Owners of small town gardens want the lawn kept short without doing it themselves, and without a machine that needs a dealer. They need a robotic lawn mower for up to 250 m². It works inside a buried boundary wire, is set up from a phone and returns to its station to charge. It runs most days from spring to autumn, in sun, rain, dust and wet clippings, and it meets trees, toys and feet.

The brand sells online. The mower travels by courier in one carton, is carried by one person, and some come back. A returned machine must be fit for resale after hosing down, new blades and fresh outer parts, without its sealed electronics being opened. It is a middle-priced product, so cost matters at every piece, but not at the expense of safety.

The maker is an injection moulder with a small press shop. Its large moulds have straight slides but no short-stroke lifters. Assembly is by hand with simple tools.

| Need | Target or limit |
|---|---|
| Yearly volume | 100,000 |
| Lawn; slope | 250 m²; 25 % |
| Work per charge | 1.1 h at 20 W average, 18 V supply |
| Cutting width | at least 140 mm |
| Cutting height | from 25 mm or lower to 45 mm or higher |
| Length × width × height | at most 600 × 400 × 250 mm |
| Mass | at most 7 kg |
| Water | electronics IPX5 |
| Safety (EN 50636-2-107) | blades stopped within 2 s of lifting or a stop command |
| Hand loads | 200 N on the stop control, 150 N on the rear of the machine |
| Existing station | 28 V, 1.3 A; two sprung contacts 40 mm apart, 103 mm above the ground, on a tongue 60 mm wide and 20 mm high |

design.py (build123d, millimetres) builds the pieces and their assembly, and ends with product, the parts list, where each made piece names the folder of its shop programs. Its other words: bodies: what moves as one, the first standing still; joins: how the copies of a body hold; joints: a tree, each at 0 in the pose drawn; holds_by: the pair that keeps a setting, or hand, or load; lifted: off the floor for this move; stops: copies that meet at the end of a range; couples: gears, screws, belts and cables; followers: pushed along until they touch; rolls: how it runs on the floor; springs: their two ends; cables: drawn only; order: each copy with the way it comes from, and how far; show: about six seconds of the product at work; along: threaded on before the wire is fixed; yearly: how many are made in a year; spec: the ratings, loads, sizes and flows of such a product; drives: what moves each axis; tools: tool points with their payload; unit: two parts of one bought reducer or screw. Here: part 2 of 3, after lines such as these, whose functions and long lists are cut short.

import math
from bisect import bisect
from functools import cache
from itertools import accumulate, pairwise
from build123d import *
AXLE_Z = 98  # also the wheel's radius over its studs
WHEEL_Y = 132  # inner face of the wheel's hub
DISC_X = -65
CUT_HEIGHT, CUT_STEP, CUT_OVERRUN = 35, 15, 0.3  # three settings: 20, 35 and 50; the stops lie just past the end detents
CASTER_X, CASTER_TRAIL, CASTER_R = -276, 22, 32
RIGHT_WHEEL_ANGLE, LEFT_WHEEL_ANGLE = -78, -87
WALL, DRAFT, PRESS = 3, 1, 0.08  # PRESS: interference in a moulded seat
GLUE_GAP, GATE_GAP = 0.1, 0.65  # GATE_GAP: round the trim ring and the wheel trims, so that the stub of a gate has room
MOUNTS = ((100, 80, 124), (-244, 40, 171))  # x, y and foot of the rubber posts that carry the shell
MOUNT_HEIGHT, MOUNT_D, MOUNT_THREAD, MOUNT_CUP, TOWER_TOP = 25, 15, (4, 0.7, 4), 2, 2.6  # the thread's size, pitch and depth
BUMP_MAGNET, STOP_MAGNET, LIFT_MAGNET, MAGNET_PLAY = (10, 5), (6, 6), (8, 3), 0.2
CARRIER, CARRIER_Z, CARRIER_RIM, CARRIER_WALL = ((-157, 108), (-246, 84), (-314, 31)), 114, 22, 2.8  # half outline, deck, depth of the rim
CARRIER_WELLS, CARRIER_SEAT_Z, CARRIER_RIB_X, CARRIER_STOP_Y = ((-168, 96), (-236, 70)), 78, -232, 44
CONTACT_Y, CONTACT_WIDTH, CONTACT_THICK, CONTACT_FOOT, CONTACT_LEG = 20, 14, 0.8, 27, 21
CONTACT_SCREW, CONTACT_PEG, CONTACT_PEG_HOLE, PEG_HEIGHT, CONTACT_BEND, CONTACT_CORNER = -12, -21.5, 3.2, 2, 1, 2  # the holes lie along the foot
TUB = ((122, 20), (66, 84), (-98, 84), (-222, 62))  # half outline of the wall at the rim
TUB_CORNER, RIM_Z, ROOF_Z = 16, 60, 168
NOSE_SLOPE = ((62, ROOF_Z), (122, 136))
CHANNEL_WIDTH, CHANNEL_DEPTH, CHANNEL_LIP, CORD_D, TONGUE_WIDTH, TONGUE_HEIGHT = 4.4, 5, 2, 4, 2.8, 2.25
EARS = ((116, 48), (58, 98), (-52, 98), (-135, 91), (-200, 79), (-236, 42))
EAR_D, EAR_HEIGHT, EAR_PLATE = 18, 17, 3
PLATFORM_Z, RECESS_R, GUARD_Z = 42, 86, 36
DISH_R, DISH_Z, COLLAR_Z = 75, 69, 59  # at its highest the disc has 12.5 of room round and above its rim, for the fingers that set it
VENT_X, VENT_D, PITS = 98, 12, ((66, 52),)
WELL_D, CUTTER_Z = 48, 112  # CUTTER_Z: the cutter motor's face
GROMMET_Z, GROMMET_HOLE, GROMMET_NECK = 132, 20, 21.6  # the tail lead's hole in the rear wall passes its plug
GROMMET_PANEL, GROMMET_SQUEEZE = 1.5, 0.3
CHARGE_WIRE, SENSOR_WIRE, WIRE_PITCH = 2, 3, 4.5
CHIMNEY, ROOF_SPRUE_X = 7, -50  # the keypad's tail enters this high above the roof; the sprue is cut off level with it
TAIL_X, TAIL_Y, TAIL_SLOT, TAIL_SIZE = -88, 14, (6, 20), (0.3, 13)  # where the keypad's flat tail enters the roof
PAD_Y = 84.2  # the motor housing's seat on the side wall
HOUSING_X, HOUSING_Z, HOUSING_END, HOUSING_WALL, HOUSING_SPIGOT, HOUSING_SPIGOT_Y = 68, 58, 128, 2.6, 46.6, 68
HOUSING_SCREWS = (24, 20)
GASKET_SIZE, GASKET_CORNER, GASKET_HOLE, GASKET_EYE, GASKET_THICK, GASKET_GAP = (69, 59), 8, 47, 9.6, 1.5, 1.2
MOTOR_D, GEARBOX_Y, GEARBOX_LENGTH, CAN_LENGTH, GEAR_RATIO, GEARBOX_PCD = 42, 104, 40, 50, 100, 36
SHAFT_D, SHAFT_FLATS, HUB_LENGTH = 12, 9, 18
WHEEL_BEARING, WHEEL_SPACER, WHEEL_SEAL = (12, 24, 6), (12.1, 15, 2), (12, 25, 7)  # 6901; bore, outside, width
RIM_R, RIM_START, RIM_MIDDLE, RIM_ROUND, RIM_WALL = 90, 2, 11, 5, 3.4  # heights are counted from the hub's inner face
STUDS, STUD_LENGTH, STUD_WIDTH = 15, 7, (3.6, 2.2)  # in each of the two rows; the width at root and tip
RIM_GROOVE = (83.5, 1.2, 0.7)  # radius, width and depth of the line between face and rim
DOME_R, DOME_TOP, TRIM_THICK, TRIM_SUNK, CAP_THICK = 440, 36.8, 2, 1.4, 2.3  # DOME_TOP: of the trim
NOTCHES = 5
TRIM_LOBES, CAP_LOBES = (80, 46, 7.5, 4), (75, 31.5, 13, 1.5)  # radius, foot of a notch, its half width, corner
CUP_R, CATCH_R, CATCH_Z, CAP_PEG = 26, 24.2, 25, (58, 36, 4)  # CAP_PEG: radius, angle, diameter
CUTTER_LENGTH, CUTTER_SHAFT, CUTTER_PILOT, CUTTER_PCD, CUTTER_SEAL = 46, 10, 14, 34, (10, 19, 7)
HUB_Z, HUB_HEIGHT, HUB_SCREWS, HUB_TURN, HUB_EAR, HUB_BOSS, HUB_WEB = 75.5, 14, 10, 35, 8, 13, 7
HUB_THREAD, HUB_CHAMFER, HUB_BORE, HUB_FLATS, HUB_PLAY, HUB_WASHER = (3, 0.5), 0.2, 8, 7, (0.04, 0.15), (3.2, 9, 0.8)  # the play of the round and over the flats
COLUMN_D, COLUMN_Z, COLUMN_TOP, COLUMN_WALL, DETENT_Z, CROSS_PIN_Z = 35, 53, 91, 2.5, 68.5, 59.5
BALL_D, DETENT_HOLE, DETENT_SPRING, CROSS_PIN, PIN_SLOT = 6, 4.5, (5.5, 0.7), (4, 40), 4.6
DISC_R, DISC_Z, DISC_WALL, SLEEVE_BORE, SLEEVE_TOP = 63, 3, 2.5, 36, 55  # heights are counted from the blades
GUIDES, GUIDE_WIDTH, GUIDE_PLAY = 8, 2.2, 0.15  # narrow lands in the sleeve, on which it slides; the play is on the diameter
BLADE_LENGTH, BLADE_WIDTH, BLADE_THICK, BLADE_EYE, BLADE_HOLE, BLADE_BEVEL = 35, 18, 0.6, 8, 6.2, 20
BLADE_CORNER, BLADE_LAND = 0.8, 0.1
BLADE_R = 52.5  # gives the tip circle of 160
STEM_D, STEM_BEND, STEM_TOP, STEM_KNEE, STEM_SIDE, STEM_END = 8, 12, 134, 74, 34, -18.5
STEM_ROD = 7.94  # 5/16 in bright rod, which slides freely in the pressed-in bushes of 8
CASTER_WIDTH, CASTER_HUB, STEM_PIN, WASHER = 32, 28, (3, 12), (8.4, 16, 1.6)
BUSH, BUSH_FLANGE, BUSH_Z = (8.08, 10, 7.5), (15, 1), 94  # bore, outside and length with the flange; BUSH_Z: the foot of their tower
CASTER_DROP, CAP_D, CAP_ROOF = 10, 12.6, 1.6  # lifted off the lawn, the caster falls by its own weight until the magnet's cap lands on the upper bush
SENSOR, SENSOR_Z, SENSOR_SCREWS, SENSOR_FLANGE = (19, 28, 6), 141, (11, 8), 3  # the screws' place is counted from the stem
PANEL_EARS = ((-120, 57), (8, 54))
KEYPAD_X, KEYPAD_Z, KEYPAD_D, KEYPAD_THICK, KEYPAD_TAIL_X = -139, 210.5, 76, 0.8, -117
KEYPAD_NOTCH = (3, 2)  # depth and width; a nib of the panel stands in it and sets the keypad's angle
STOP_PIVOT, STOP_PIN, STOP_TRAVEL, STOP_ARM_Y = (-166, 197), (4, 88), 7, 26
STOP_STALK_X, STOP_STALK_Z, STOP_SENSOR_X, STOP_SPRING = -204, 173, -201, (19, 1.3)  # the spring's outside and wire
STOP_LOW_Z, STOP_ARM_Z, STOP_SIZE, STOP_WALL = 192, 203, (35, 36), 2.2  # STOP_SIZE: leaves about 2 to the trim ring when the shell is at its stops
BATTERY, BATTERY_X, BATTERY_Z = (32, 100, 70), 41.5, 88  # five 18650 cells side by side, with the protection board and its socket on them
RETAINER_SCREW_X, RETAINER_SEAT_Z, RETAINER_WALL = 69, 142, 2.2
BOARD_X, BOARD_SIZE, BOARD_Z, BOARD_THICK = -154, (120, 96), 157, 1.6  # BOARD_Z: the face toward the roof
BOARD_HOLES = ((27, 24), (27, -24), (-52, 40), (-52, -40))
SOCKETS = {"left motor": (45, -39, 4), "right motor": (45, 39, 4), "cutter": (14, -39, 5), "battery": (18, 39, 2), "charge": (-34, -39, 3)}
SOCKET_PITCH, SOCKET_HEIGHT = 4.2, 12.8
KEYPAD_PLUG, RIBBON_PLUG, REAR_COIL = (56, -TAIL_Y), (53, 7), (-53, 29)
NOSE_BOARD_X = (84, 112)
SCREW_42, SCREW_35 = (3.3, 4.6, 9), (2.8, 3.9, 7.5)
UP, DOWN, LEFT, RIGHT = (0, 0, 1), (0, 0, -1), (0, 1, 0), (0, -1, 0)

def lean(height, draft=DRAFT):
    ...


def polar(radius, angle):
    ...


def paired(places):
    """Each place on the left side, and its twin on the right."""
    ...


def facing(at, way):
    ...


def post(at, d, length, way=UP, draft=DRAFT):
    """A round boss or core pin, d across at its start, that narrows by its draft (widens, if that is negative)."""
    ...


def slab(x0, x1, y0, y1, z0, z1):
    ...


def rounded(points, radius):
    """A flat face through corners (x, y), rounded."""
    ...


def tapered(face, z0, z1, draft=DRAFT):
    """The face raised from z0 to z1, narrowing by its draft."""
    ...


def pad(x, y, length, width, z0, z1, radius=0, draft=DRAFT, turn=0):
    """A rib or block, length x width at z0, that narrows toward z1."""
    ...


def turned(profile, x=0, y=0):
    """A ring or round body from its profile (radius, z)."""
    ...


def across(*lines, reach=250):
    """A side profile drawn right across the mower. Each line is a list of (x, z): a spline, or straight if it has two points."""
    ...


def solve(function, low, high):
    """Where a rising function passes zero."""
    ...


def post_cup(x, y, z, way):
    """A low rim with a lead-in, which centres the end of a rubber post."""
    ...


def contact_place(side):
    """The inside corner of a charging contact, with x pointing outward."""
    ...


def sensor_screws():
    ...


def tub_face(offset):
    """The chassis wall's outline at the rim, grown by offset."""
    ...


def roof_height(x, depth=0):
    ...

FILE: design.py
@cache
def tub_form(depth):
    """The tub as a full solid, depth under its outside."""
    corners = [(-240, 0), (130, 0), (130, roof_height(130, depth)), (solve(lambda x: ROOF_Z - depth - roof_height(x, depth), 0, 130), ROOF_Z - depth), (-240, ROOF_Z - depth)]
    side = Face(Wire.make_polygon([(x, -100, z) for x, z in corners]))
    side = side.fillet_2d(24 - depth, [side.vertices().sort_by_distance((corners[3][0], -100, ROOF_Z))[0]])
    form = tapered(tub_face(-depth), RIM_Z - depth / 3, ROOF_Z + 5) & Solid.extrude(side, (0, 200, 0))
    upper = [edge for edge in form.edges() if min(v.Z for v in edge.vertices()) > 120]
    eaves = [edge for edge in upper if (edge.center() - Vector(NOSE_SLOPE[0][0], 0, ROOF_Z)).length > 30]
    return form.fillet(6 - depth, eaves)


def ear(x, y, d, z0, z1):
    """A round-ended lug from the chassis wall out to x, y."""
    root = tub_face(0).outer_wire().closest_points(Vertex(x, y, 0))[0]
    way = Vector(x, y) - root
    length = way.length + d / 2 + 1
    middle = root + way.normalized() * (length / 2 - 1)
    turn = math.degrees(math.atan2(way.Y, way.X))
    face = Face(Wire.make_polygon([(a * length / 2, b * d / 2, 0) for a, b in ((1, 1), (-1, 1), (-1, -1), (1, -1))]))
    face = face.fillet_2d(d / 2 - 0.5 if d > 5 else 0.4, [v for v in face.vertices() if v.X > 0])
    return tapered(face, z0, z1, 0.6).moved(Pos(middle) * Rot(0, 0, turn))


def housing_bosses(side):
    """Where the motor housing's four bosses stand on one side wall."""
    return [(x, side * PAD_Y, AXLE_Z + z) for x, z in housing_screws()]


def wall_holes(side, length=8):
    """The motor housing's spigot hole in one side wall."""
    return [post((0, side * 78, AXLE_Z), HOUSING_SPIGOT + 0.4, length, (0, side, 0), 0)]


def grommet_place():
    """The middle of the tail lead's hole on the rear wall, z outward."""
    return Pos(TUB[-1][0] + lean(GROMMET_Z - RIM_Z), 0, GROMMET_Z) * Rot(0, DRAFT - 90, 0)


def lead_hole(length=1):
    return post(grommet_place().position + Vector(WALL + 1, 0, 0), GROMMET_HOLE, WALL + 1 + length, (-1, 0, 0), 0)


def oblong(grow, z0, z1, draft=0):
    """The slot for the keypad's tail, grown all round."""
    return pad(0, 0, *[size + 2 * grow for size in TAIL_SLOT], z0, z1, TAIL_SLOT[0] / 2 + grow - 0.3, draft)


def board_screws():
    return [(BOARD_X + x, -y) for x, y in BOARD_HOLES]


def make_upper_chassis():
    """The tub, open downward. It holds the wheel motors, battery and boards; its channelled rim takes the seal."""
    pilot, _, boss = SCREW_42
    flange, ceiling, coil = RIM_Z + CHANNEL_DEPTH + 2.6, ROOF_Z - WALL, STOP_SPRING[0] / 2
    towers, seats, chimney = paired(MOUNTS[:1]), [(at, (0, side, 0)) for side in (1, -1) for at in housing_bosses(side)], ROOF_Z + CHIMNEY
    thick, length, height = BATTERY
    pads = across([(-37, RIM_Z + 6), (-35.5, AXLE_Z + 31)], [(35.5, AXLE_Z + 31), (37, RIM_Z + 6)], reach=PAD_Y)
    groove = tapered(tub_face(CHANNEL_WIDTH), RIM_Z, RIM_Z + CHANNEL_DEPTH).cut(tapered(tub_face(0.1), RIM_Z + CHANNEL_DEPTH, RIM_Z))
    fence = pad(BATTERY_X, 0, thick + 5.2, length + 5.2, ceiling + 1, 142, 5, 0.6).cut(pad(BATTERY_X, 0, thick + 1, length + 1, 141, ceiling + 2, 3, 0.6))
    forks = []
    for x, way in zip(NOSE_BOARD_X, (1, -1)):
        low = roof_height(x, WALL) - 9
        forks.append(pad(x + way, 0, 7, 6, low + 20, low, draft=0.6).cut(pad(x + way * 4.8, 0, 10, BOARD_THICK + 0.5, low - 1, low + 21, draft=0.55)) & tub_form(WALL / 2))
    with BuildPart() as tub:
        add(tub_form(0))
        # Outside: the rim's flange, the motor seats with their blind bosses, ears with their gussets and bosses, and two towers for the rubber posts
        add([tapered(tub_face(CHANNEL_WIDTH + CHANNEL_LIP), RIM_Z, flange), pads])
        add([ear(x, y, EAR_D, RIM_Z, RIM_Z + EAR_PLATE) for x, y in paired(EARS) + paired(CARRIER_WELLS)] + [ear(x, y, 30, RIM_Z, RIM_Z + EAR_PLATE) for x, y, _ in towers])
        add([ear(x, y, 2.2, RIM_Z + 1, RIM_Z + EAR_HEIGHT - 2) for x, y in paired(EARS) + paired(CARRIER_WELLS)] + [ear(x, y, 2.4, RIM_Z + 1, z - 6) for x, y, z in towers])
        add([post((x, y, RIM_Z), boss + 0.4, EAR_HEIGHT) for x, y in paired(EARS)] + [post((x, y, RIM_Z), boss + 0.8, CARRIER_SEAT_Z - RIM_Z) for x, y in paired(CARRIER_WELLS)])
        add([post((x, y, RIM_Z), 27, z - RIM_Z) for x, y, z in towers] + [post(at, boss + 0.4, HOUSING_FLOOR, way) for at, way in seats])
        add([post_cup(*at, 1) for at in towers])
        # The hollow, and the channel for the seal
        add([tub_form(WALL), groove] + [post((x, y, RIM_Z), 22, z - RIM_Z - TOWER_TOP) for x, y, z in towers], mode=Mode.SUBTRACT)
        # Inside: the battery's fence and rests, forks for the nose board, and screw bosses; a web braces the retainer's boss
        add([fence, *forks] + [pad(BATTERY_X, y, thick + 2, 2, ceiling + 1, BATTERY_Z + height) for y in (-30, 30)])
        add(post((RETAINER_SCREW_X, 0, ROOF_Z), boss + 0.6, ROOF_Z - RETAINER_SEAT_Z, DOWN).fuse(pad(RETAINER_SCREW_X, 0, 20, 2, ROOF_Z, RETAINER_SEAT_Z, draft=0.6)) & tub_form(WALL / 2))
        add([post((x, y, ceiling + 1), SCREW_35[2], ceiling + 1 - BOARD_Z, DOWN) for x, y in board_screws()] + [post((x, y, ceiling + 1), SCREW_35[2], 11, DOWN) for x, y in paired(PANEL_EARS)])
        # On the roof: a collar round the stop spring, split to drain, a chimney that lifts the keypad's grommet out of the rain water, and the sprue's stub
        collar = [(coil + 0.2, ROOF_Z - 1), (coil + 2, ROOF_Z - 1), (coil + 1.8, ROOF_Z + 2.5), (coil + 0.4, ROOF_Z + 2.5)]
        add([sector(collar, turn, 140).moved(Pos(STOP_STALK_X, 0)) for turn in (90, 270)])
        add([oblong(5, ROOF_Z, chimney, 3).moved(Pos(TAIL_X, TAIL_Y)), post((ROOF_SPRUE_X, 0, ROOF_Z), 4, CHIMNEY)])
        # Pilot holes, grommet holes and motor holes
        add([post((x, y, RIM_Z), pilot + 0.1, 14.5, UP, 0.5) for x, y in paired(EARS)], mode=Mode.SUBTRACT)
        add([post((x, y, CARRIER_SEAT_Z), pilot + 0.1, 14.5, DOWN, 0.5) for x, y in paired(CARRIER_WELLS)], mode=Mode.SUBTRACT)
        add([post((x, y, z - TOWER_TOP), MOUNT_THREAD[0] + 0.5, TOWER_TOP) for x, y, z in towers], mode=Mode.SUBTRACT)
        add([post(Vector(at) + Vector(way) * HOUSING_FLOOR, pilot + 0.1, HOUSING_FLOOR, -Vector(way), 0.5) for at, way in seats], mode=Mode.SUBTRACT)
        add([post((RETAINER_SCREW_X, 0, RETAINER_SEAT_Z), pilot + 0.1, 19.5, UP, 0.5)] + [post((x, y, BOARD_Z), SCREW_35[0] + 0.1, 9, UP, 0.5) for x, y in board_screws()], mode=Mode.SUBTRACT)
        add([post((x, y, ROOF_Z), SCREW_35[0] + 0.1, 11, DOWN, 0.5) for x, y in paired(PANEL_EARS)], mode=Mode.SUBTRACT)
        add([oblong(3, ceiling, chimney - GROMMET_PANEL, 3).moved(Pos(TAIL_X, TAIL_Y)), oblong(0, ceiling, chimney).moved(Pos(TAIL_X, TAIL_Y))], mode=Mode.SUBTRACT)
        add(wall_holes(1) + wall_holes(-1) + [lead_hole()], mode=Mode.SUBTRACT)
    return tub.part


def platform(depth):
    """The lower chassis' nose, ahead of the disc's round recess, as a full solid."""
    form = tapered(tub_face(-3 - depth), RIM_Z + depth - 1, PLATFORM_Z + depth, 6)
    hollows = [post((DISC_X, 0, RIM_Z + 5), 2 * (RECESS_R + 0.4 + depth), 40, DOWN, 1 if depth else 0), across([(5 + depth, 70), (12 + depth, 30)], [(-300, 30), (-300, 70)]),
               post((VENT_X - 3, 0, PLATFORM_Z - 1), 30 + 2 * depth, 7 + depth, UP, 12)]
    return form.cut(*hollows, *[post((x - 6, y - math.copysign(3, y), PLATFORM_Z - 1), 19 + 2 * depth, 7 + depth, UP, 12) for x, y in paired(PITS)])


def cutter_screws():
    return [polar(CUTTER_PCD / 2, turn) for turn in (0, 120, 240)]


def make_lower_chassis():
    """The lid under the tub: a round recess for the disc, a guard round it, and a tower for the cutter motor."""
    floor, well = RIM_Z - WALL, WELL_D / 2
    _, seal_d, seal_w = CUTTER_SEAL
    seal_top, ceiling = CUTTER_Z - 2, CUTTER_Z - WALL
    middle = CHANNEL_WIDTH / 2
    tongue = tapered(tub_face(middle + TONGUE_WIDTH / 2), RIM_Z, RIM_Z + TONGUE_HEIGHT, 3).cut(tapered(tub_face(middle - TONGUE_WIDTH / 2 + 0.1), RIM_Z + TONGUE_HEIGHT, RIM_Z, 3))
    guard = turned([(RECESS_R - 0.5, floor + 1), (RECESS_R + 2.3, floor + 1), (RECESS_R + 1.9, GUARD_Z), (RECESS_R, GUARD_Z)], DISC_X).cut(across([(-128, 60), (-112, 30)], [(-300, 30), (-300, 60)]))
    with BuildPart() as lid:
        add(tapered(tub_face(CHANNEL_WIDTH + CHANNEL_LIP), RIM_Z, floor))
        add([ear(x, y, EAR_D, RIM_Z, floor) for x, y in paired(EARS)])
        add([tongue, platform(0), guard, post((DISC_X, 0, RIM_Z), 2 * (DISH_R + WALL + 0.6), DISH_Z + WALL - RIM_Z, draft=5)])
        # Ribs inside, and the motor tower
        add([pad(x, 0, 2, width, RIM_Z - 1, RIM_Z + 8) for x, width in ((-120, 140), (-160, 126), (-195, 114))] + [pad(-110, y, 200, 2, RIM_Z - 1, RIM_Z + 8) for y in (-44, 44)])
        add([pad(DISC_X, 0, 74, 2.2, RIM_Z - 1, RIM_Z + 28, turn=turn) for turn in (45, -45)])
        add(turned([(0, DISH_Z), (well + 2.8, DISH_Z), (well + 2.8, DISH_Z + WALL), (well + 2, CUTTER_Z), (0, CUTTER_Z)], DISC_X))
        # Hollows: behind the platform; the dish for the disc, with a collar round the well for the hub; the seal's seat and the motor's pilot
        add(platform(2.8), mode=Mode.SUBTRACT)
        add(turned([(0, floor), (DISH_R + 1, floor), (DISH_R, DISH_Z), (well + 2.8, DISH_Z), (well + 2.5, COLLAR_Z), (well + 0.2, COLLAR_Z), (well - 0.7, ceiling), (seal_d / 2 + 2.6, ceiling), (seal_d / 2 + 2.4, seal_top - seal_w - 0.4), (seal_d / 2 + 0.4, seal_top - seal_w - 0.4),
                    (seal_d / 2, seal_top - seal_w), (seal_d / 2, seal_top), (CUTTER_PILOT / 2 + 0.05, seal_top), (CUTTER_PILOT / 2 + 0.05, CUTTER_Z), (0, CUTTER_Z)], DISC_X), mode=Mode.SUBTRACT)
        add([post((DISC_X + x, y, ceiling), 3.4, WALL) for x, y in cutter_screws()], mode=Mode.SUBTRACT)
        add([post((x, y, floor), SCREW_42[1], WALL) for x, y in paired(EARS)], mode=Mode.SUBTRACT)
        add(post((VENT_X - 3, 0, PLATFORM_Z + 6), VENT_D, 2.8, draft=0), mode=Mode.SUBTRACT)
    return lid.part


def make_rim_seal():
    """EPDM sponge cord, 4 mm, laid in the rim's channel; the lid's tongue squeezes it by 30 %."""
    path = tub_face(CHANNEL_WIDTH / 2).outer_wire().moved(Pos(0, 0, RIM_Z + CHANNEL_DEPTH - CORD_D / 2))
    with BuildPart() as seal:
        with BuildSketch(Plane(path @ 0, z_dir=path % 0)):
            Circle(CORD_D / 2)
        sweep(path=path)
    return seal.part


def make_battery_retainer():
    """A ribbed cross with two wings under the battery, a deep well for its screw, and a fork for the nose board."""
    low, (thick, _, _) = BATTERY_Z - RETAINER_WALL, BATTERY
    back = BATTERY_X - thick / 2 - 0.3
    with BuildPart() as retainer:
        with BuildSketch(Plane.XY.offset(low)):
            with Locations((BATTERY_X, 0)):
                RectangleRounded(21, 80, 9)
            with Locations(((back - 3 + 82) / 2, 0)):
                RectangleRounded(82 - back + 3, 32, 3)
            with Locations((90, 0)):
                RectangleRounded(24, 10, 3)
        extrude(amount=RETAINER_WALL)
        add(pad(RETAINER_SCREW_X, 0, 21, 24, BATTERY_Z, RETAINER_SEAT_Z, 4, 2))
        add([pad(53.5, side * 13, 52, 1.8, low, low - 8) for side in (1, -1)])
        add(pad(back - 1.1, 0, 2.2, 24, BATTERY_Z, BATTERY_Z + 14))
        add([pad(94, side * (BOARD_THICK / 2 + 1.05), 12, 1.8, BATTERY_Z, BATTERY_Z + 5) for side in (1, -1)])
        add(pad(RETAINER_SCREW_X, 0, 17, 20, low, RETAINER_SEAT_Z - 2.5, 2.5, 2), mode=Mode.SUBTRACT)
        add(post((RETAINER_SCREW_X, 0, RETAINER_SEAT_Z - 2.5), SCREW_42[1], 2.5), mode=Mode.SUBTRACT)
    return retainer.part


def make_charging_contact():
    """A stainless angle on the tail, which the station's springs touch"""
    t, radius = CONTACT_THICK, CONTACT_BEND
    with BuildPart() as contact:
        with BuildSketch(Plane.XZ) as side:
            Polygon((-CONTACT_FOOT, 0), (0, 0), (0, -CONTACT_LEG + t), (t, -CONTACT_LEG + t), (t, t), (-CONTACT_FOOT, t), align=None)
            fillet(side.vertices().sort_by_distance((0, 0, 0))[0], radius)
            fillet(side.vertices().sort_by_distance((t, t, 0))[0], radius + t)
        extrude(amount=CONTACT_WIDTH / 2, both=True)
        ends = contact.edges().filter_by(lambda e: abs(e.length - t) < 1e-6 and (e.center().X < 1 - CONTACT_FOOT or e.center().Z < 2 - CONTACT_LEG))
        fillet(ends, CONTACT_CORNER)
        with Locations((CONTACT_SCREW, 0)):
            Hole(SCREW_35[1] / 2)
        with Locations((CONTACT_PEG, 0)):
            Hole(CONTACT_PEG_HOLE / 2)
    return contact.part


# ======== Wheel drives: z points outward along the axle

HOUSING_FLOOR = GEARBOX_Y - PAD_Y  # the gearbox's seat in its housing
BEARING_Z = HOUSING_FLOOR + 2.2
BEARING_GAP = WHEEL_SPACER[2]
SEAL_Z = BEARING_Z + 2 * WHEEL_BEARING[2] + BEARING_GAP + 0.5


def housing_screws():
    return [(a * HOUSING_SCREWS[0], b * HOUSING_SCREWS[1]) for a in (1, -1) for b in (1, -1)]


def gearbox_screws():
    return [polar(GEARBOX_PCD / 2, turn) for turn in (45, 135, 225, 315)]


def make_motor_housing():
    """The rectangular housing between side wall and wheel: it takes the gearbox, two ball bearings and the shaft seal."""
    floor, end, spigot = HOUSING_FLOOR, HOUSING_END - PAD_Y, HOUSING_SPIGOT_Y - PAD_Y
    middle, seat, seal, shoulder = floor + WALL / 2, (WHEEL_BEARING[1] - PRESS) / 2, WHEEL_SEAL[1] / 2, BEARING_Z + WHEEL_BEARING[2]
    inside = (HOUSING_X - 2 * HOUSING_WALL, HOUSING_Z - 2 * HOUSING_WALL)
    with BuildPart() as housing:
        # A box that is open both ways, with its floor in the middle
        add([pad(0, 0, HOUSING_X, HOUSING_Z, middle, z, 8, 0.7) for z in (GASKET_GAP, end)])
        add([pad(0, 0, *inside, GASKET_GAP, floor, 5.5, 0.7), pad(0, 0, *inside, end, floor + WALL, 5.5, 0.7)], mode=Mode.SUBTRACT)
        # Ribs, the spigot round the gearbox, and the bearing tube
        add([pad(0, 0, length, 1.8, floor + WALL, end - 3, turn=turn, draft=0.6) for length, turn in ((HOUSING_X - 3, 0), (HOUSING_Z - 3, 90))])
        add([post((0, 0, floor), HOUSING_SPIGOT + 0.4, floor - spigot, DOWN, 0.55), post((0, 0, floor + WALL), 2 * seat + 6, end - floor - WALL, draft=0.55)])
        # The stepped bore: gearbox, two 6901 bearings and the shaft seal. The inboard bearing is shut in against the shoulder; the outboard one stands 0.2 clear of it
        add(turned([(0, spigot), (MOTOR_D / 2 + 0.45, spigot), (MOTOR_D / 2 + 0.1, floor), (seat + 0.4, floor), (seat, BEARING_Z), (seat, shoulder), (seat - 1.4, shoulder),
                    (seat - 1.4, shoulder + BEARING_GAP - 0.2), (seat, shoulder + BEARING_GAP - 0.2), (seat, SEAL_Z), (seal - 0.1, SEAL_Z), (seal - 0.02, end - 0.6), (seal + 0.3, end), (0, end)]), mode=Mode.SUBTRACT)
        # The floor lies on the wall's four bosses, and is screwed to them from outside
        add([post((x, y, floor), SCREW_42[1], WALL, draft=-DRAFT) for x, y in housing_screws()], mode=Mode.SUBTRACT)
        add([post((x, y, floor), 3.3, WALL, draft=-DRAFT) for x, y in gearbox_screws()], mode=Mode.SUBTRACT)
    return housing.part


def make_motor_gasket():
    """Seals the housing's rim to the side wall; the wall's bosses stop the squeeze at 20 %"""
    with BuildPart() as gasket:
        with BuildSketch():
            RectangleRounded(*GASKET_SIZE, GASKET_CORNER)
            Circle(GASKET_HOLE / 2, mode=Mode.SUBTRACT)
            with Locations(*housing_screws()):
                Circle(GASKET_EYE / 2, mode=Mode.SUBTRACT)
        extrude(amount=GASKET_THICK)
    return gasket.part


def make_gearbox():
    r, seat = MOTOR_D / 2, WHEEL_BEARING[1] / 2 - 0.1
    with BuildPart() as case:
        add(turned([(SHAFT_D / 2 + 0.05, 0), (10, 0), (10, 2.2), (seat, 2.2), (seat, 0), (r - 0.5, 0), (r, -0.5), (r, -GEARBOX_LENGTH), (17, -GEARBOX_LENGTH), (17, -9), (SHAFT_D / 2 + 0.05, -9)]))
        add([post((x, y, 0), 3, 7, DOWN, 0) for x, y in gearbox_screws()], mode=Mode.SUBTRACT)
    return case.part


SHAFT_SHOULDER = WHEEL_Y - GEARBOX_Y
SHAFT_THREAD = (SHAFT_SHOULDER + HUB_LENGTH, SHAFT_SHOULDER + HUB_LENGTH + 13)


def make_wheel_shaft():
    """The gearbox's planet carrier and output shaft, with a collar and a k5 seat for the bearings, two flats and an M8 end. The nut's washer seats on steel.
    The bearings are drawn on by the M8 thread with a sleeve, so that no force passes through balls or gears."""
    r, (start, end) = SHAFT_D / 2, SHAFT_THREAD
    first, last = BEARING_Z - HOUSING_FLOOR, SEAL_Z - HOUSING_FLOOR
    seat = [(r, 0.3), (WHEEL_SPACER[1] / 2, 0.3), (WHEEL_SPACER[1] / 2, first), (r + 0.003, first), (r + 0.003, last - 0.5), (r, last)]
    with BuildPart() as shaft:
        add(turned([(0, -20), (4.5, -20), (4.5, 1 - GEARBOX_LENGTH), (16.5, 1 - GEARBOX_LENGTH), (16.5, -9.1), (r, -9.1), *seat, (r, start - 0.4), (r - 0.4, start), (4, start), (4, end - 0.8), (3.2, end), (0, end)]))
        add([slab(side * SHAFT_FLATS / 2, side * 10, -10, 10, SHAFT_SHOULDER, start) for side in (1, -1)], mode=Mode.SUBTRACT)
    return shaft.part


def motor_can(length, shaft):
    """A brushless motor's can with its stator, from z = 0 down."""
    r, bore = MOTOR_D / 2, shaft / 2 + 0.05
    return turned([(bore, 0), (r, 0), (r, 14 - length), (r - 0.3, 14 - length), (r - 0.3, 1 - length), (r - 1.3, -length), (10, -length), (9, -length - 4), (0, -length - 4), (0, -length - 2),
                   (bore, -length - 2), (bore, 5 - length), (17, 5 - length), (17, 10 - length), (10.5, 10 - length), (10.5, -8), (bore, -8)])


def rotor_core(length, shaft):
    """The rotor's profile from its rear end to the motor's face."""
    return [(0, -length - 1.9), (shaft / 2, -length - 1.9), (shaft / 2, 11 - length), (10, 11 - length), (10, -8.1), (shaft / 2, -8.1)]


def make_wheel_motor():
    with BuildPart() as can:
        add(motor_can(CAN_LENGTH, 5))
    return can.part


def make_wheel_rotor():
    """The magnet rotor with the gearbox's sun."""
    with BuildPart() as rotor:
        add(turned(rotor_core(CAN_LENGTH, 5) + [(2.5, 1), (4, 1), (4, 12), (0, 12)]))
    return rotor.part


def dome_z(radius, crest):
    return crest - DOME_R + math.sqrt(DOME_R**2 - radius**2)


def dome(crest, under=None, radius=120):
    """All that lies under a shallow sphere, or between it and a lower one."""
    arcs = [Edge.make_three_point_arc(*[(r, 0, dome_z(r, z)) for r in (0, radius / 2, radius)]) for z in (crest, under or crest)]
    floor = arcs[1] if under else Edge.make_line((0, 0, -30), (radius, 0, -30))
    return Solid.revolve(Face(Wire([arcs[0], floor, *[Edge.make_line(arcs[0] @ end, floor @ end) for end in (0, 1)]])), 360, Axis.Z).rotate(Axis.Z, 20)


def lobes(sizes, grow=0):
    """A disc with five round-ended notches, as a tall prism."""
    radius, foot, half, corner = sizes[0] + grow, sizes[1] + grow, sizes[2] - grow, sizes[3] + grow
    with BuildSketch() as face:
        Circle(radius)
        with PolarLocations(foot + 50, NOTCHES):
            SlotOverall(100, 2 * half, mode=Mode.SUBTRACT)
        fillet(face.vertices().filter_by(lambda v: abs(math.hypot(v.X, v.Y) - radius) < 1e-3), corner)
    return Solid.extrude(face.sketch.face(), (0, 0, 50))


def sector(profile, turn, span):
    return Solid.revolve(Face(Wire.make_polygon([(r, 0, z) for r, z in profile])), span, Axis.Z).rotate(Axis.Z, turn - span / 2)


def catch_windows():
    """Each of the five catches for the cap has a window under it, which frees it from the mould. Its sides lean by 4 degrees, where the steel shuts."""
    window = sector([(CATCH_R - 1, 13), (CUP_R + 0.6, 13), (CUP_R + 0.4, CATCH_Z), (CATCH_R - 0.1, CATCH_Z)], 0, 30) & pad(CUP_R, 0, 20, 11.2, 13, CATCH_Z, draft=4)
    return [window.rotate(Axis.Z, 360 * k / NOTCHES) for k in range(NOTCHES)]


def hub_bore():
    """Round with two flats, for the gearbox's shaft, with a lead-in."""
    with BuildSketch() as hole:
        Circle(SHAFT_D / 2 + 0.05)
        Rectangle(SHAFT_FLATS + 0.1, 2 * SHAFT_D, mode=Mode.INTERSECT)
    mouth = post((0, 0, 0), SHAFT_D + 1.3, 1, draft=45) & pad(0, 0, SHAFT_FLATS + 1.3, 2 * SHAFT_D, 0, 1, draft=45)
    return Solid.extrude(hole.sketch.face(), (0, 0, HUB_LENGTH)).fuse(mouth)


def peg_hole(start, length):
    return post((*polar(*CAP_PEG[:2]), start), CAP_PEG[2] + 0.3, length, draft=0)


def stud(end):
    """A stud on the tread, from the rim's middle to that height."""
    root, tip = (width / 2 for width in STUD_WIDTH)
    return tapered(rounded([(RIM_R - 1, -root - 0.25), (AXLE_Z, -tip), (AXLE_Z, tip), (RIM_R - 1, root + 0.25)], 0), RIM_MIDDLE, end, 1.5)

def make_drive_wheel():
    """A dished wheel with a round shoulder and two staggered rows of tall studs. The trim lies in a five-lobed recess, and the cap snaps into the cup over the nut."""
    face = DOME_TOP - TRIM_THICK + TRIM_SUNK
    back, floor = face - 3.6, HUB_LENGTH - WALL
    on = lambda r, crest: (r, dome_z(r, crest))
    radius, width, depth = RIM_GROOVE
    groove = [on(radius + way * width * share, crest) for way, share, crest in ((-1, 0.6, face + 0.3), (-1, 0.3, face - depth), (1, 0.3, face - depth), (1, 0.6, face + 0.3))]
    studs = [stud(RIM_MIDDLE + (-1) ** k * STUD_LENGTH).rotate(Axis.Z, 180 * k / STUDS) for k in range(2 * STUDS)]
    ribs = [pad(*polar((RIM_R + 6) / 2, turn), RIM_R - 9, 2, face, RIM_START + 3, draft=0.55, turn=turn) for turn in range(18, 360, 36)]
    shoulder, corner, cup = on(RIM_R - 0.3, face), on(RIM_R - RIM_WALL - 0.3, back), on(CUP_R + 3, back)
    with BuildPart() as wheel:
        with BuildSketch(Plane.XZ) as section:
            with BuildLine():
                Polyline(corner, (RIM_R - RIM_WALL + 0.1, RIM_START), (RIM_R - 0.2, RIM_START), (RIM_R, RIM_MIDDLE), shoulder)
                ThreePointArc(shoulder, on(60, face), on(CUP_R + 0.25, face))
                Polyline(on(CUP_R + 0.25, face), (CUP_R, HUB_LENGTH), (0, HUB_LENGTH), (0, 0), (8.6, 0), (8.9, floor), (CUP_R + 2.6, floor), cup)
                ThreePointArc(cup, on(60, back), corner)
            make_face()
            for at, size in ((shoulder, RIM_ROUND), (corner, RIM_WALL / 2), (cup, WALL / 2), ((8.9, floor), WALL / 2)):
                fillet(section.vertices().sort_by_distance(at)[0], size)
            Polygon(*groove, align=None, mode=Mode.SUBTRACT)
        revolve(axis=Axis.Z)
        hoop_rib = turned([(69.3, RIM_START + 6), (70.7, RIM_START + 6), (71, face), (69, face)])
        add((hoop_rib.fuse(*ribs) & dome(back + 1)).cut(post((0, 0, floor + 1), 2 * CUP_R + 3, 30, draft=0)))
        add(studs)
        add([sector([(CATCH_R, CATCH_Z), (CUP_R + 1, CATCH_Z), (CUP_R + 1, CATCH_Z + 5.5), (CATCH_R + 0.1, CATCH_Z + 1.2)], 72 * k, 20) for k in range(NOTCHES)])
        # The trim's recess, the windows, the hub's bore and the hole for the cap's peg
        add(lobes((TRIM_LOBES[0] + GATE_GAP - 0.25, *TRIM_LOBES[1:]), 0.25) & dome(face + 3, face - TRIM_SUNK), mode=Mode.SUBTRACT)
        add([*catch_windows(), hub_bore(), peg_hole(26, 10)], mode=Mode.SUBTRACT)
    return wheel.part


def make_wheel_trim():
    """The turquoise five-notched plate; the cap covers all but its edge."""
    with BuildPart() as trim:
        add(dome(DOME_TOP, DOME_TOP - TRIM_THICK + 0.05) & lobes(TRIM_LOBES))
        add([post((0, 0, 20), 2 * CUP_R + 1, 30, draft=0), peg_hole(26, 12)], mode=Mode.SUBTRACT)
    return trim.part


def make_wheel_cap():
    """The black five-lobed cap. The grooved collar snaps behind the wheel's catches and is prised off over a 45 degree ramp; a peg sets its angle."""
    collar, root = CATCH_R - 0.2, DOME_TOP + 0.2
    radius, foot, half, corner = CAP_LOBES
    with BuildPart() as cap:
        add(dome(DOME_TOP + CAP_THICK, DOME_TOP + 0.05) & lobes(CAP_LOBES))
        add(lobes((radius - 3, foot - 2, half + 2, corner)) & dome(DOME_TOP + 6, DOME_TOP + CAP_THICK - 0.6), mode=Mode.SUBTRACT)
        add(turned([(collar - 1.2, root), (collar + 1, root), (collar + 0.85, CATCH_Z + 3), (collar, CATCH_Z + 2), (collar, CATCH_Z + 0.1), (collar + 0.8, CATCH_Z - 0.7), (collar + 0.8, CATCH_Z - 1.1),
                    (collar, CATCH_Z - 3), (collar - 1.05, CATCH_Z - 3)]))
        add(post((*polar(*CAP_PEG[:2]), dome_z(CAP_PEG[0], DOME_TOP) + 0.8), CAP_PEG[2], 5, DOWN, 2))
    return cap.part


# ======== Cutter


def make_cutter_motor():
    """Its face lies on z = 0, with a pilot and three tapped holes."""
    with BuildPart() as can:
        add(motor_can(CUTTER_LENGTH, CUTTER_SHAFT))
        add(turned([(CUTTER_SHAFT / 2 + 0.05, 0), (CUTTER_PILOT / 2, 0), (CUTTER_PILOT / 2, 1.5), (CUTTER_SHAFT / 2 + 0.05, 1.5)]))
        add([post((x, y, 0), 3, 7, DOWN, 0) for x, y in cutter_screws()], mode=Mode.SUBTRACT)
    return can.part


CUTTER_END = CUTTER_Z - HUB_Z - 0.5


def make_cutter_rotor():
    """The shaft's end has a shoulder and two flats for the hub, and is tapped M3."""
    r, flat, shoulder, end = (HUB_BORE - HUB_PLAY[0]) / 2, (HUB_FLATS - HUB_PLAY[1]) / 2, CUTTER_Z - HUB_Z - HUB_HEIGHT, CUTTER_END
    with BuildPart() as rotor:
        add(turned(rotor_core(CUTTER_LENGTH, CUTTER_SHAFT) + [(CUTTER_SHAFT / 2, shoulder - 0.3), (CUTTER_SHAFT / 2 - 0.3, shoulder), (r, shoulder), (r, end - 0.4), (r - 0.4, end), (0, end)]))
        add([slab(-HUB_BORE, HUB_BORE, side * flat, side * HUB_BORE, shoulder, end) for side in (1, -1)], mode=Mode.SUBTRACT)
        add(post((0, 0, end), HUB_THREAD[0], 9, DOWN, 0), mode=Mode.SUBTRACT)
    return rotor.part


def hub_hole():
    """Round with two flats."""
    with BuildSketch() as hole:
        Circle(HUB_BORE / 2)
        Rectangle(2 * HUB_BORE, HUB_FLATS, mode=Mode.INTERSECT)
    return hole.sketch.face()


def hub_section():
    with BuildSketch() as section:
        Circle(HUB_BOSS / 2)
        with Locations((HUB_SCREWS, 0), (-HUB_SCREWS, 0)):
            Circle(HUB_EAR / 2)
        Rectangle(2 * HUB_SCREWS, HUB_WEB)
        fillet(section.vertices().filter_by(lambda v: abs(v.Y) > 1), 0.8)
    return section.sketch.face()


def make_motor_hub():
    """A length of aluminium profile, broached for the motor's shaft and tapped M3 for the column."""
    with BuildPart() as hub:
        extrude(hub_section(), HUB_HEIGHT)
        extrude(hub_hole(), HUB_HEIGHT, mode=Mode.SUBTRACT)
        with Locations((0, 0, HUB_HEIGHT)):
            CounterSinkHole(HUB_FLATS / 2, HUB_BORE / 2 + HUB_CHAMFER, counter_sink_angle=90)
            with Locations((HUB_SCREWS, 0), (-HUB_SCREWS, 0)):
                Hole(HUB_THREAD[0] / 2)
    return hub.part


def column_bores(axis):
    """The cross bore for the detent balls (y) or the holes for the cross pin (x), from the middle outward."""
    d, z, start = (BALL_D + 0.3, DETENT_Z, 0) if axis == "y" else (CROSS_PIN[0], CROSS_PIN_Z, 13)
    ways = [Vector(0, side) if axis == "y" else Vector(side, 0) for side in (1, -1)]
    return [post(way * start + Vector(0, 0, z - COLUMN_Z), d, 40, way, -0.5 * (axis == "y")) for way in ways]


def hub_socket():
    """Six ribs in the column's upper bore. They centre and clock it on the motor's hub, and lead the hub in."""
    seat, top = HUB_Z - COLUMN_Z, HUB_Z - COLUMN_Z + HUB_HEIGHT
    ribs = []
    for x, d, turns in ((HUB_SCREWS, HUB_EAR, (70, -70)), (0, HUB_BOSS, (90, -90)), (-HUB_SCREWS, HUB_EAR, (110, -110))):
        r = d / 2 + 0.03
        side = Face(Wire.make_polygon([(a, -1, z) for a, z in ((r, seat - 1), (r + 0.12, top - 3), (r + 1.6, top), (20, top), (20, seat - 1))]))
        rib = Solid.extrude(side, (0, 2, 0)) & pad(10, 0, 30, 1.9, seat - 1, top, draft=0.6)
        ribs += [rib.moved(Rot(0, 0, HUB_TURN) * Pos(x, 0) * Rot(0, 0, turn)) & post((0, 0, 0), COLUMN_D - COLUMN_WALL, top, draft=0) for turn in turns]
    return ribs


def make_height_column():
    """The column on which the disc slides: a true cylinder, parted lengthwise. Two sprung balls hold the height, and a cross pin drives the disc and ends its travel."""
    r, seat, height = COLUMN_D / 2, HUB_Z - COLUMN_Z, COLUMN_TOP - COLUMN_Z
    floor, bore = seat - COLUMN_WALL, COLUMN_D / 2 - COLUMN_WALL
    with BuildPart() as column:
        add(turned([(0, floor), (bore - 0.2, floor), (bore, 0), (r - 0.6, 0), (r, 0.8), (r, height - 0.8), (r - 0.6, height), (bore + 0.1, height), (bore - 0.1, seat), (0, seat)]))
        add(pad(0, 0, BALL_D + 4.6, 2 * r, floor + 1, DETENT_Z - COLUMN_Z - 5.2) & post((0, 0, 0), 2 * bore + 2, seat, draft=0))
        add([post((0, 0, floor), HUB_WASHER[1] + 4, 1.6, DOWN, 3), *hub_socket()])
        add(column_bores("x") + column_bores("y"), mode=Mode.SUBTRACT)
        add(post((0, 0, seat), HUB_WASHER[1] + 0.8, 2.7, DOWN, 2), mode=Mode.SUBTRACT)  # clears the shaft's screw
        add([post((*polar(side * HUB_SCREWS, HUB_TURN), floor), 3.4, COLUMN_WALL) for side in (1, -1)], mode=Mode.SUBTRACT)
    return column.part


def sleeve_windows(axis, side):
    """In the disc's sleeve: three detent holes (y), or the cross pin's slot (x)."""
    if axis == "y":
        return [post((0, side * 15, DETENT_Z - CUT_HEIGHT + k * CUT_STEP), DETENT_HOLE, 70, (0, side, 0), 0) for k in (-1, 0, 1)]
    middle, reach = CROSS_PIN_Z - CUT_HEIGHT, CUT_STEP + CUT_OVERRUN - (PIN_SLOT - CROSS_PIN[0]) / 2
    ends = [post((side * 15, 0, middle + k * reach), PIN_SLOT, 70, (side, 0, 0), 0) for k in (-1, 1)]
    return [slab(side * 15, side * 85, -PIN_SLOT / 2, PIN_SLOT / 2, middle - reach, middle + reach).fuse(*ends).clean()]


def blade_places():
    return [Rot(0, 0, turn) * Pos(BLADE_R, 0) for turn in (30, 150, 270)]


SLEEVE_WAIST, GUIDE_LENGTH = 44, 10  # the bore's two cores meet at the middle of the lands' straight part


def make_blade_disc():
    """The disc, with a tall sleeve on its back and three bosses for the blades. The sleeve's bore has draft; only its narrow lands touch the column."""
    bore, upper, land = SLEEVE_BORE / 2, DISC_Z + DISC_WALL, (COLUMN_D + GUIDE_PLAY) / 2
    low, high, flare = SLEEVE_WAIST - GUIDE_LENGTH / 2, SLEEVE_WAIST + GUIDE_LENGTH / 2, lean(SLEEVE_WAIST - DISC_Z, 0.55)
    guide = [(land + 1.2, DISC_Z + 0.5), (land + lean(low - DISC_Z - 2, 0.55), DISC_Z + 2), (land, low), (land, high), (land + lean(SLEEVE_TOP - 1.5 - high, 0.55), SLEEVE_TOP - 1.5), (land + 1.2, SLEEVE_TOP - 0.3)]
    rib = sector(guide, 0, 20) & pad(land, 0, 8, GUIDE_WIDTH, SLEEVE_WAIST, DISC_Z, draft=0.6).fuse(pad(land, 0, 8, GUIDE_WIDTH, SLEEVE_WAIST, SLEEVE_TOP, draft=0.6))
    with BuildPart() as disc:
        add(turned([(bore + flare, DISC_Z), (DISC_R - 1, DISC_Z), (DISC_R, DISC_Z + 1), (DISC_R - 0.1, upper + 1), (DISC_R - 2.2, upper + 1), (DISC_R - 3.2, upper), (bore + 4.2, upper), (bore + 3.1, upper + 1),
                    (bore + 2.6, SLEEVE_TOP), (bore + 0.8, SLEEVE_TOP), (bore + 0.1, SLEEVE_TOP - 1), (bore, SLEEVE_WAIST)]))
        add([rib.rotate(Axis.Z, 360 * (k + 0.5) / GUIDES) for k in range(GUIDES)])
        for place in blade_places():
            add(turned([(0, BLADE_THICK + 0.4), (4.6, BLADE_THICK + 0.4), (5.4, DISC_Z), (5.4, upper), (5, upper + 2.2), (0, upper + 2.2)]).moved(place))
            add(post(place.position, 5, 9, draft=0), mode=Mode.SUBTRACT)  # for an M4 insert
        add([window for axis in "xy" for side in (1, -1) for window in sleeve_windows(axis, side)], mode=Mode.SUBTRACT)
    return disc.part


def make_blade():
    """A razor blade, ground along both long edges, so that the disc can run either way."""
    half, land = BLADE_WIDTH / 2, BLADE_LAND
    run = (BLADE_THICK - land) / math.tan(math.radians(BLADE_BEVEL))
    with BuildPart() as blade:
        with BuildSketch():
            with Locations((BLADE_LENGTH / 2 - BLADE_EYE, 0)):
                RectangleRounded(BLADE_LENGTH, BLADE_WIDTH, BLADE_CORNER)
            Circle(BLADE_HOLE / 2, mode=Mode.SUBTRACT)
        extrude(amount=BLADE_THICK)
        with BuildSketch(Plane.YZ):
            for side in (1, -1):
                Polygon(*[(side * half, land), (side * half, BLADE_THICK), (side * (half - run), BLADE_THICK)][::side], align=None)
        extrude(amount=BLADE_LENGTH, both=True, mode=Mode.SUBTRACT)
    return blade.part


# ======== Caster, about its swivel axis

CAP_Z = CARRIER_Z + BUSH_FLANGE[1] + CASTER_DROP
# z under the lower bush, y beside the wheel, and z in the cap
STEM_PINS = (BUSH_Z - BUSH_FLANGE[1] - WASHER[2] - STEM_PIN[0] / 2, CASTER_HUB / 2 + 0.2 + WASHER[2] + STEM_PIN[0] / 2, (CAP_Z + STEM_TOP) / 2)


def make_caster_stem():
    """One rod, bent three times: swivel pin, crank and axle in one. The pin holes lie on the neutral axis of the load."""
    with BuildPart() as stem:
        with BuildLine() as path:
            FilletPolyline((0, 0, STEM_TOP), (0, 0, STEM_KNEE), (0, STEM_SIDE, STEM_KNEE), (-CASTER_TRAIL, STEM_SIDE, CASTER_R), (-CASTER_TRAIL, STEM_END, CASTER_R), radius=STEM_BEND)
        with BuildSketch(Plane.XY.offset(STEM_TOP)):
            Circle(STEM_ROD / 2)
        sweep(path=path.wire())
        chamfer([stem.edges().sort_by(Axis.Z)[-1], stem.edges().sort_by(Axis.Y)[0]], 0.5)
        add([*[post((0, -10, z), STEM_PIN[0], 20, LEFT, 0) for z in STEM_PINS[::2]], post((-CASTER_TRAIL - 10, STEM_PINS[1], CASTER_R), STEM_PIN[0], 20, (1, 0, 0), 0)], mode=Mode.SUBTRACT)
    return stem.part


def cap_pin_holes():
    return [post((0, side * (STEM_D / 2 - 1), STEM_PINS[2] - CAP_Z), STEM_PIN[0], 50, (0, side, 0), 0) for side in (1, -1)]


def make_magnet_cap():
    """Pinned on the stem's top. It shuts the lift sensor's magnet in, and ends the caster's drop."""
    r, bore, room = CAP_D / 2, STEM_D / 2 + 0.05, STEM_TOP - CAP_Z + LIFT_MAGNET[1] + 0.05
    with BuildPart() as cap:
        add(turned([(0, room), (bore, room), (bore + 0.11, 0.5), (bore + 0.5, 0), (r, 0), (r - 0.2, room + CAP_ROOF - 0.8), (r - 1, room + CAP_ROOF), (0, room + CAP_ROOF)]))
        add(cap_pin_holes(), mode=Mode.SUBTRACT)
    return cap.part


def make_caster_wheel():
    """A crowned roller with a middle web; it runs on the stem's axle."""
    half, hub, bore = CASTER_WIDTH / 2, CASTER_HUB / 2, STEM_D / 2 + 0.12
    with BuildPart() as wheel:
        with BuildSketch(Plane.XZ):
            with BuildLine():
                ThreePointArc((CASTER_R - 2.3, -half), (CASTER_R, 0), (CASTER_R - 2.3, half))
                side = [(CASTER_R - 3.9, half), (CASTER_R - 4.2, 1.5), (7.2, 1.5), (6.9, hub), (bore + 0.5, hub), (bore + 0.13, hub - 0.5)]
                Polyline((CASTER_R - 2.3, half), *side, (bore, 0), *[(r, -z) for r, z in side[::-1]], (CASTER_R - 2.3, -half))
            make_face()
        revolve(axis=Axis.Z)
        add([pad(*polar(17.5, turn), 23, 1.9, way, way * (hub - 3), turn=turn) for turn in range(0, 360, 60) for way in (1, -1)])
    return wheel.part


# ======== Boards


def make_main_board():
    """Controller, radio, three motor drivers, stop latch, charger, rear boundary coils, tilt sensor and buzzer. Its sockets face down."""
    with BuildPart() as board:
        with BuildSketch():
            RectangleRounded(*BOARD_SIZE, 2)
            with Locations(*BOARD_HOLES):
                Circle(SCREW_35[1] / 2, mode=Mode.SUBTRACT)
        extrude(amount=BOARD_THICK)
    return board.part


def nose_board_corners():
    """x along the mower and y upward, from the board's rear lower corner."""
    x0, x1 = NOSE_BOARD_X
    return [(0, 0), (x1 - x0, 0)] + [(x - x0, round(roof_height(x, WALL) - BATTERY_Z - 0.3, 1)) for x in (x1, x0)]


NOSE_PLUG = (14, 15)


def make_nose_board():
    """The boundary wire's pick-up coil and amplifier, and the three-axis Hall sensor under the shell's magnet."""
    with BuildPart() as board:
        with BuildSketch():
            Polygon(*nose_board_corners(), align=None)
        extrude(amount=BOARD_THICK)
    return board.part


# ======== Springs and bought parts


def make_tube(bore, outside, length):
    """Washers, spacers, bearing rings, spring pins, and springs as fitted."""
    with BuildPart() as tube:
        with BuildSketch():
            Circle(outside / 2)
            Circle(bore / 2, mode=Mode.SUBTRACT)
        extrude(amount=length)
    return tube.part


BALL_Y = math.sqrt((SLEEVE_BORE / 2 + 0.11) ** 2 - DETENT_HOLE**2 / 4) - math.sqrt(BALL_D**2 - DETENT_HOLE**2) / 2
DETENT_SPRING_LENGTH = round(2 * BALL_Y - math.sqrt(BALL_D**2 - (DETENT_SPRING[0] - 2 * DETENT_SPRING[1]) ** 2), 1)


def make_stop_spring():
    return make_tube(STOP_SPRING[0] - 2 * STOP_SPRING[1], STOP_SPRING[0], STOP_LOW_Z - ROOF_Z)


def make_detent_spring():
    return make_tube(DETENT_SPRING[0] - 2 * DETENT_SPRING[1], DETENT_SPRING[0], DETENT_SPRING_LENGTH)


def make_screw(d, length, head, height, point=0):
    """A pan head screw with a cross recess; a thread-forming one has a point."""
    r, tip = d / 2, point or 0.12 * d
    with BuildPart() as screw:
        add(turned([(0, -length), (0.1 * d if point else r - tip, -length), (r, tip - length), (r, 0), (head / 2, 0), (head / 2, 0.5 * height), (0.32 * head, height), (0, height)]))
        add([pad(0, 0, 0.5 * head, 0.12 * head, height, 0.35 * height, draft=0, turn=turn) for turn in (0, 90)], mode=Mode.SUBTRACT)
    return screw.part


def make_blade_screw():
    """M4 with a short shoulder on which the blade swings. The shoulder's end lies on z = 0."""
    shoulder = BLADE_THICK + 0.6
    with BuildPart() as screw:
        add(turned([(0, -6), (1.6, -6), (2, -5.6), (2, 0), (2.95, 0), (2.95, shoulder), (5.5, shoulder), (5.5, shoulder + 1), (3.5, shoulder + 2.4), (0, shoulder + 2.4)]))
        add([pad(0, 0, 5, 1, shoulder + 2.4, shoulder + 0.6, draft=0, turn=turn) for turn in (0, 90)], mode=Mode.SUBTRACT)
    return screw.part


def make_insert():
    """A brass insert, M4 x 6."""
    with BuildPart() as insert:
        add(turned([(2, 0), (2.5, 0), (2.5, -6), (2, -6)]))
    return insert.part


def make_lock_nut():
    """ISO 7040, M8."""
    with BuildPart() as nut:
        with BuildSketch():
            RegularPolygon(6.5, 6, major_radius=False)
        extrude(amount=6.8)
        add(turned([(0, 6.8), (6.1, 6.8), (5.2, 9.2), (0, 9.2)]))
        Hole(4)
    return nut.part


def make_rubber_post():
    """A rubber buffer with a tapped steel plate bonded to each end. It lets the shell give way in a bump, and carries the chassis when the shell is lifted."""
    size, _, depth = MOUNT_THREAD
    with BuildPart() as mount:
        Cylinder(MOUNT_D / 2, MOUNT_HEIGHT, align=(Align.CENTER, Align.CENTER, Align.MIN))
        chamfer(mount.edges().filter_by(GeomType.CIRCLE), 0.3)
        add([post((0, 0, 0), size, depth, UP, 0), post((0, 0, MOUNT_HEIGHT), size, depth, DOWN, 0)], mode=Mode.SUBTRACT)
    return mount.part


def make_bush():
    """A flanged plain bearing; the flange lies from z = 0 down."""
    (bore, outside, length), (flange, thick) = BUSH, BUSH_FLANGE
    end = length - thick
    with BuildPart() as bush:
        add(turned([(bore / 2 + 0.3, -thick), (flange / 2, -thick), (flange / 2, 0), (outside / 2, 0), (outside / 2, end - 0.5), (outside / 2 - 0.3, end), (bore / 2, end), (bore / 2, 0.3 - thick)]))
    return bush.part


def make_lift_sensor():
    """A potted Hall switch with a flange. Its element lies over the origin."""
    length, width, height = SENSOR
    with BuildPart() as sensor:
        add([pad(length / 2 - 4, 0, length, width, 0, SENSOR_FLANGE, 1.5, 0), pad(0.5, 0, 9, width, 0, height, 1.5, 0)])
        add([post((x - CASTER_X, y, 0), SCREW_35[1], SENSOR_FLANGE, draft=0) for x, y in sensor_screws()], mode=Mode.SUBTRACT)
    return sensor.part


def make_magnet(d, height):
    with BuildPart() as magnet:
        Cylinder(d / 2, height, align=(Align.CENTER, Align.CENTER, Align.MIN))
        chamfer(magnet.edges().filter_by(GeomType.CIRCLE), 0.3)
    return magnet.part


def make_hinge_pin():
    """The knurl at its outer end bites into the panel's wall."""
    r, length = STOP_PIN[0] / 2, STOP_PIN[1]
    with BuildPart() as pin:
        add(turned([(0, 0), (r - 0.3, 0), (r, 0.3), (r, length - 8), (r + PRESS / 2, length - 7.5), (r + PRESS / 2, length), (0, length)]))
    return pin.part


def make_ball():
    with BuildPart() as ball:
        Sphere(BALL_D / 2)
    return ball.part


def make_shaft_seal(shaft, outside, width):
    """The air side lies on z = 0. Its rubber jacket, 0.3 oversize as sold, is drawn at the nominal size"""
    r, room = shaft / 2, (outside - shaft) / 2
    ring = [(0.93, 0), (1, 0.1), (1, 0.9), (0.93, 1), (0.76, 1), (0.72, 0.95), (0.72, 0.28)]
    lip = [(0.3, 0.28), (0.25, 0.42), (0.3, 0.56), (0.3, 0.76), (0.36, 0.8), (0.36, 0.88), (0.3, 0.95), (0.23, 0.95), (0, 0.72), (0.205, 0.28), (0.22, 0)]
    with BuildPart() as seal:
        add(turned([(r + a * room, b * width) for a, b in ring] + [(r + a * width, b * width) for a, b in lip]))
    return seal.part


def make_axle_cap():
    """Its toothed washer bites into the axle."""
    teeth = (STEM_ROD - PRESS) / 2
    with BuildPart() as cap:
        add(turned([(teeth, 0), (8, 0), (8, 2.2), (6, 4.4), (3, 5.9), (0, 6.3), (0, 5.9), (2.9, 5.5), (5.8, 4.1), (7.6, 2), (7.6, 0.6), (teeth, 0.6)]))
    return cap.part


def make_grommet():
    """Moulded onto the tail lead's three wires, and drawn as sold: the wall, from z = 0 down, squeezes its neck and its lips by 10 %."""
    r, lip = GROMMET_NECK / 2, GROMMET_SQUEEZE / 2
    with BuildPart() as grommet:
        add(turned([(0, 6), (7.5, 6), (8.5, 2), (r + 2, 2), (r + 2, -lip), (r, -lip), (r, lip - WALL), (r + 0.6, lip - WALL), (r - 2, -WALL - 3), (0, -WALL - 3)]))
        add([post((0, k * WIRE_PITCH, -10), CHARGE_WIRE if k else SENSOR_WIRE, 20, draft=0) for k in (-1, 0, 1)], mode=Mode.SUBTRACT)
    return grommet.part


def make_tail_grommet():
    """An oblong grommet, drawn as sold: the slot squeezes its neck by 10 %, which shuts its slit on the keypad's flat tail, and the panel spreads its lips by 20 %."""
    t, lip = GROMMET_PANEL, GROMMET_SQUEEZE / 2
    with BuildPart() as grommet:
        add([oblong(1.8, -lip, 1.5), oblong(GROMMET_SQUEEZE, 0, -t), oblong(1.1, lip - t, -t - 2, 30)])
        add(pad(0, 0, TAIL_SIZE[0] * 0.8, TAIL_SIZE[1] - 0.2, 2, -t - 3, draft=0), mode=Mode.SUBTRACT)
    return grommet.part


def make_vent():
    """A snap-in breather with a PTFE membrane; the wall lies from z = 0 up."""
    r = VENT_D / 2
    with BuildPart() as vent:
        add(turned([(1.2, -3), (10, -3), (10.5, -2.5), (10.5, 0), (r, 0), (r, 2.8), (r + 0.5, 2.8), (r - 0.6, 6), (r - 1.6, 6), (r - 1.6, -1), (1.2, -1)]))
    return vent.part


def make_keypad():
    """A membrane keypad: four keys and their lights round an embossed middle key."""
    with BuildPart() as keypad:
        add(turned([(0, 0), (KEYPAD_D / 2, 0), (KEYPAD_D / 2, KEYPAD_THICK), (27.5, KEYPAD_THICK), (27, KEYPAD_THICK + 0.3), (9.5, KEYPAD_THICK + 0.3), (9, KEYPAD_THICK + 0.8), (8, KEYPAD_THICK + 0.8),
                    (7.5, KEYPAD_THICK + 0.3), (0, KEYPAD_THICK + 0.3)]))
        add([post((*polar(r, turn), KEYPAD_THICK), d, 0.6, draft=40) for turn in range(0, 360, 90) for r, d in ((19.5, 10), (11.8, 2.2))])
        add(pad(KEYPAD_D / 2, 0, 2 * KEYPAD_NOTCH[0], KEYPAD_NOTCH[1], 0, 2, draft=0), mode=Mode.SUBTRACT)
    return keypad.part


def plug_size(rows):
    return rows * SOCKET_PITCH + 1.2, 9.6


BATTERY_PLUG, BATTERY_RECESS = (-22, 14), (10.5, 18)  # y and height of the socket's mouth; depth and width of the recess, which leaves 21.5 for cells and walls


def make_battery():
    """A black box. Its plug lies flat in a recess of the front face, beside the protection board."""
    thick, length, height = BATTERY
    (y, z), (depth, width) = BATTERY_PLUG, BATTERY_RECESS
    x = (thick - depth) / 2
    with BuildPart() as battery:
        Box(thick, length, height, align=(Align.CENTER, Align.CENTER, Align.MIN))
        fillet(battery.edges(), 3)
        add(slab(thick / 2 - depth, thick / 2, -length / 2, y, z - width / 2, z + width / 2), mode=Mode.SUBTRACT)
        add(slab(x - 4, x + 4, y, y + 9.5, z - 4, z + 4), mode=Mode.SUBTRACT)
    return battery.part


def make_socket(length, width, height):
    """A keyed header that stands on the board at z = 0."""
    with BuildPart() as socket:
        Box(length, width, height, align=(Align.CENTER, Align.CENTER, Align.MIN))
        add(slab(-1.5, 1.5, width / 2, width / 2 + 1.2, height * 0.7, height * 0.9))
        add(pad(0, 0, length - 1.6, width - 1.6, height, height * 0.3, draft=0), mode=Mode.SUBTRACT)
    return socket.part


def make_plug(length, width, height):
    """Its plug, in the socket's coordinates."""
    with BuildPart() as plug:
        add([pad(0, 0, length - 1.6 + PRESS, width - 1.6 + PRESS, height, height * 0.3, draft=0), pad(0, 0, length, width, height, height * 1.6, draft=0)])
        add(slab(-1.5, 1.5, width / 2, width / 2 + 2, height + 1, height * 1.6))
    return plug.part


def make_ring_terminal():
    with BuildPart() as terminal:
        with BuildSketch():
            Circle(3.6)
            with Locations((0, 5)):
                Rectangle(3.6, 8)
            Circle(1.85, mode=Mode.SUBTRACT)
        extrude(amount=0.8)
        add(post((0, 6, 2), 4, 9, LEFT, 0))
    return terminal.part


# ======== Where the pieces stand

SIDES = (-1, 1)  # right, left


def axle(side, y):
    """On the drive axle, z outward, y up."""
    return Plane((0, side * y, AXLE_Z), x_dir=(-side, 0, 0), z_dir=(0, side, 0)).location


def turning(side, y):
    return axle(side, y) * Rot(0, 0, RIGHT_WHEEL_ANGLE if side < 0 else LEFT_WHEEL_ANGLE)


CUTTER = Pos(DISC_X, 0, CUTTER_Z) * Rot(180, 0, 0)
HUB = Pos(DISC_X, 0, HUB_Z) * Rot(0, 0, HUB_TURN)
DISC = Pos(DISC_X, 0, CUT_HEIGHT)
CASTER = Pos(CASTER_X, 0, 0)
CASTER_AXLE = CASTER * facing((-CASTER_TRAIL, 0, CASTER_R), LEFT)
WHEEL_BEARINGS = [axle(side, PAD_Y + BEARING_Z + k * (WHEEL_BEARING[2] + BEARING_GAP)) for side in SIDES for k in (0, 1)]
BOARD = Pos(BOARD_X, 0, BOARD_Z) * Rot(180, 0, 0)
NOSE_BOARD = Pos(NOSE_BOARD_X[0], BOARD_THICK / 2, BATTERY_Z) * Rot(90, 0, 0)
ON_BOARD = {name: BOARD * Pos(x, y, BOARD_THICK) * Rot(0, 0, 180 * (y > 0)) for name, (x, y, _) in SOCKETS.items()}
PLUGS = {name: (*plug_size(rows), SOCKET_HEIGHT) for name, (_, _, rows) in SOCKETS.items()}
RIBBON_SIZE, TAIL_SOCKET_SIZE = (15.2, 8.9, 9.1), (19, 5.6, 2.6)
RIBBON_PLACES = [BOARD * Pos(*RIBBON_PLUG, BOARD_THICK) * Rot(0, 0, 90), NOSE_BOARD * Pos(*NOSE_PLUG, BOARD_THICK)]
TAIL_SOCKET = BOARD * Pos(*KEYPAD_PLUG, BOARD_THICK) * Rot(0, 0, 90)
PACK_PLUG = Plane((BATTERY_X + (BATTERY[0] - BATTERY_RECESS[0]) / 2, BATTERY_PLUG[0] + SOCKET_HEIGHT, BATTERY_Z + BATTERY_PLUG[1]), x_dir=(1, 0, 0), z_dir=RIGHT).location
TERMINALS = [contact_place(side) * Pos(CONTACT_SCREW, 0, CONTACT_THICK) * Rot(0, 0, 90 + side * 45) for side in SIDES]
POSTS = paired(MOUNTS)
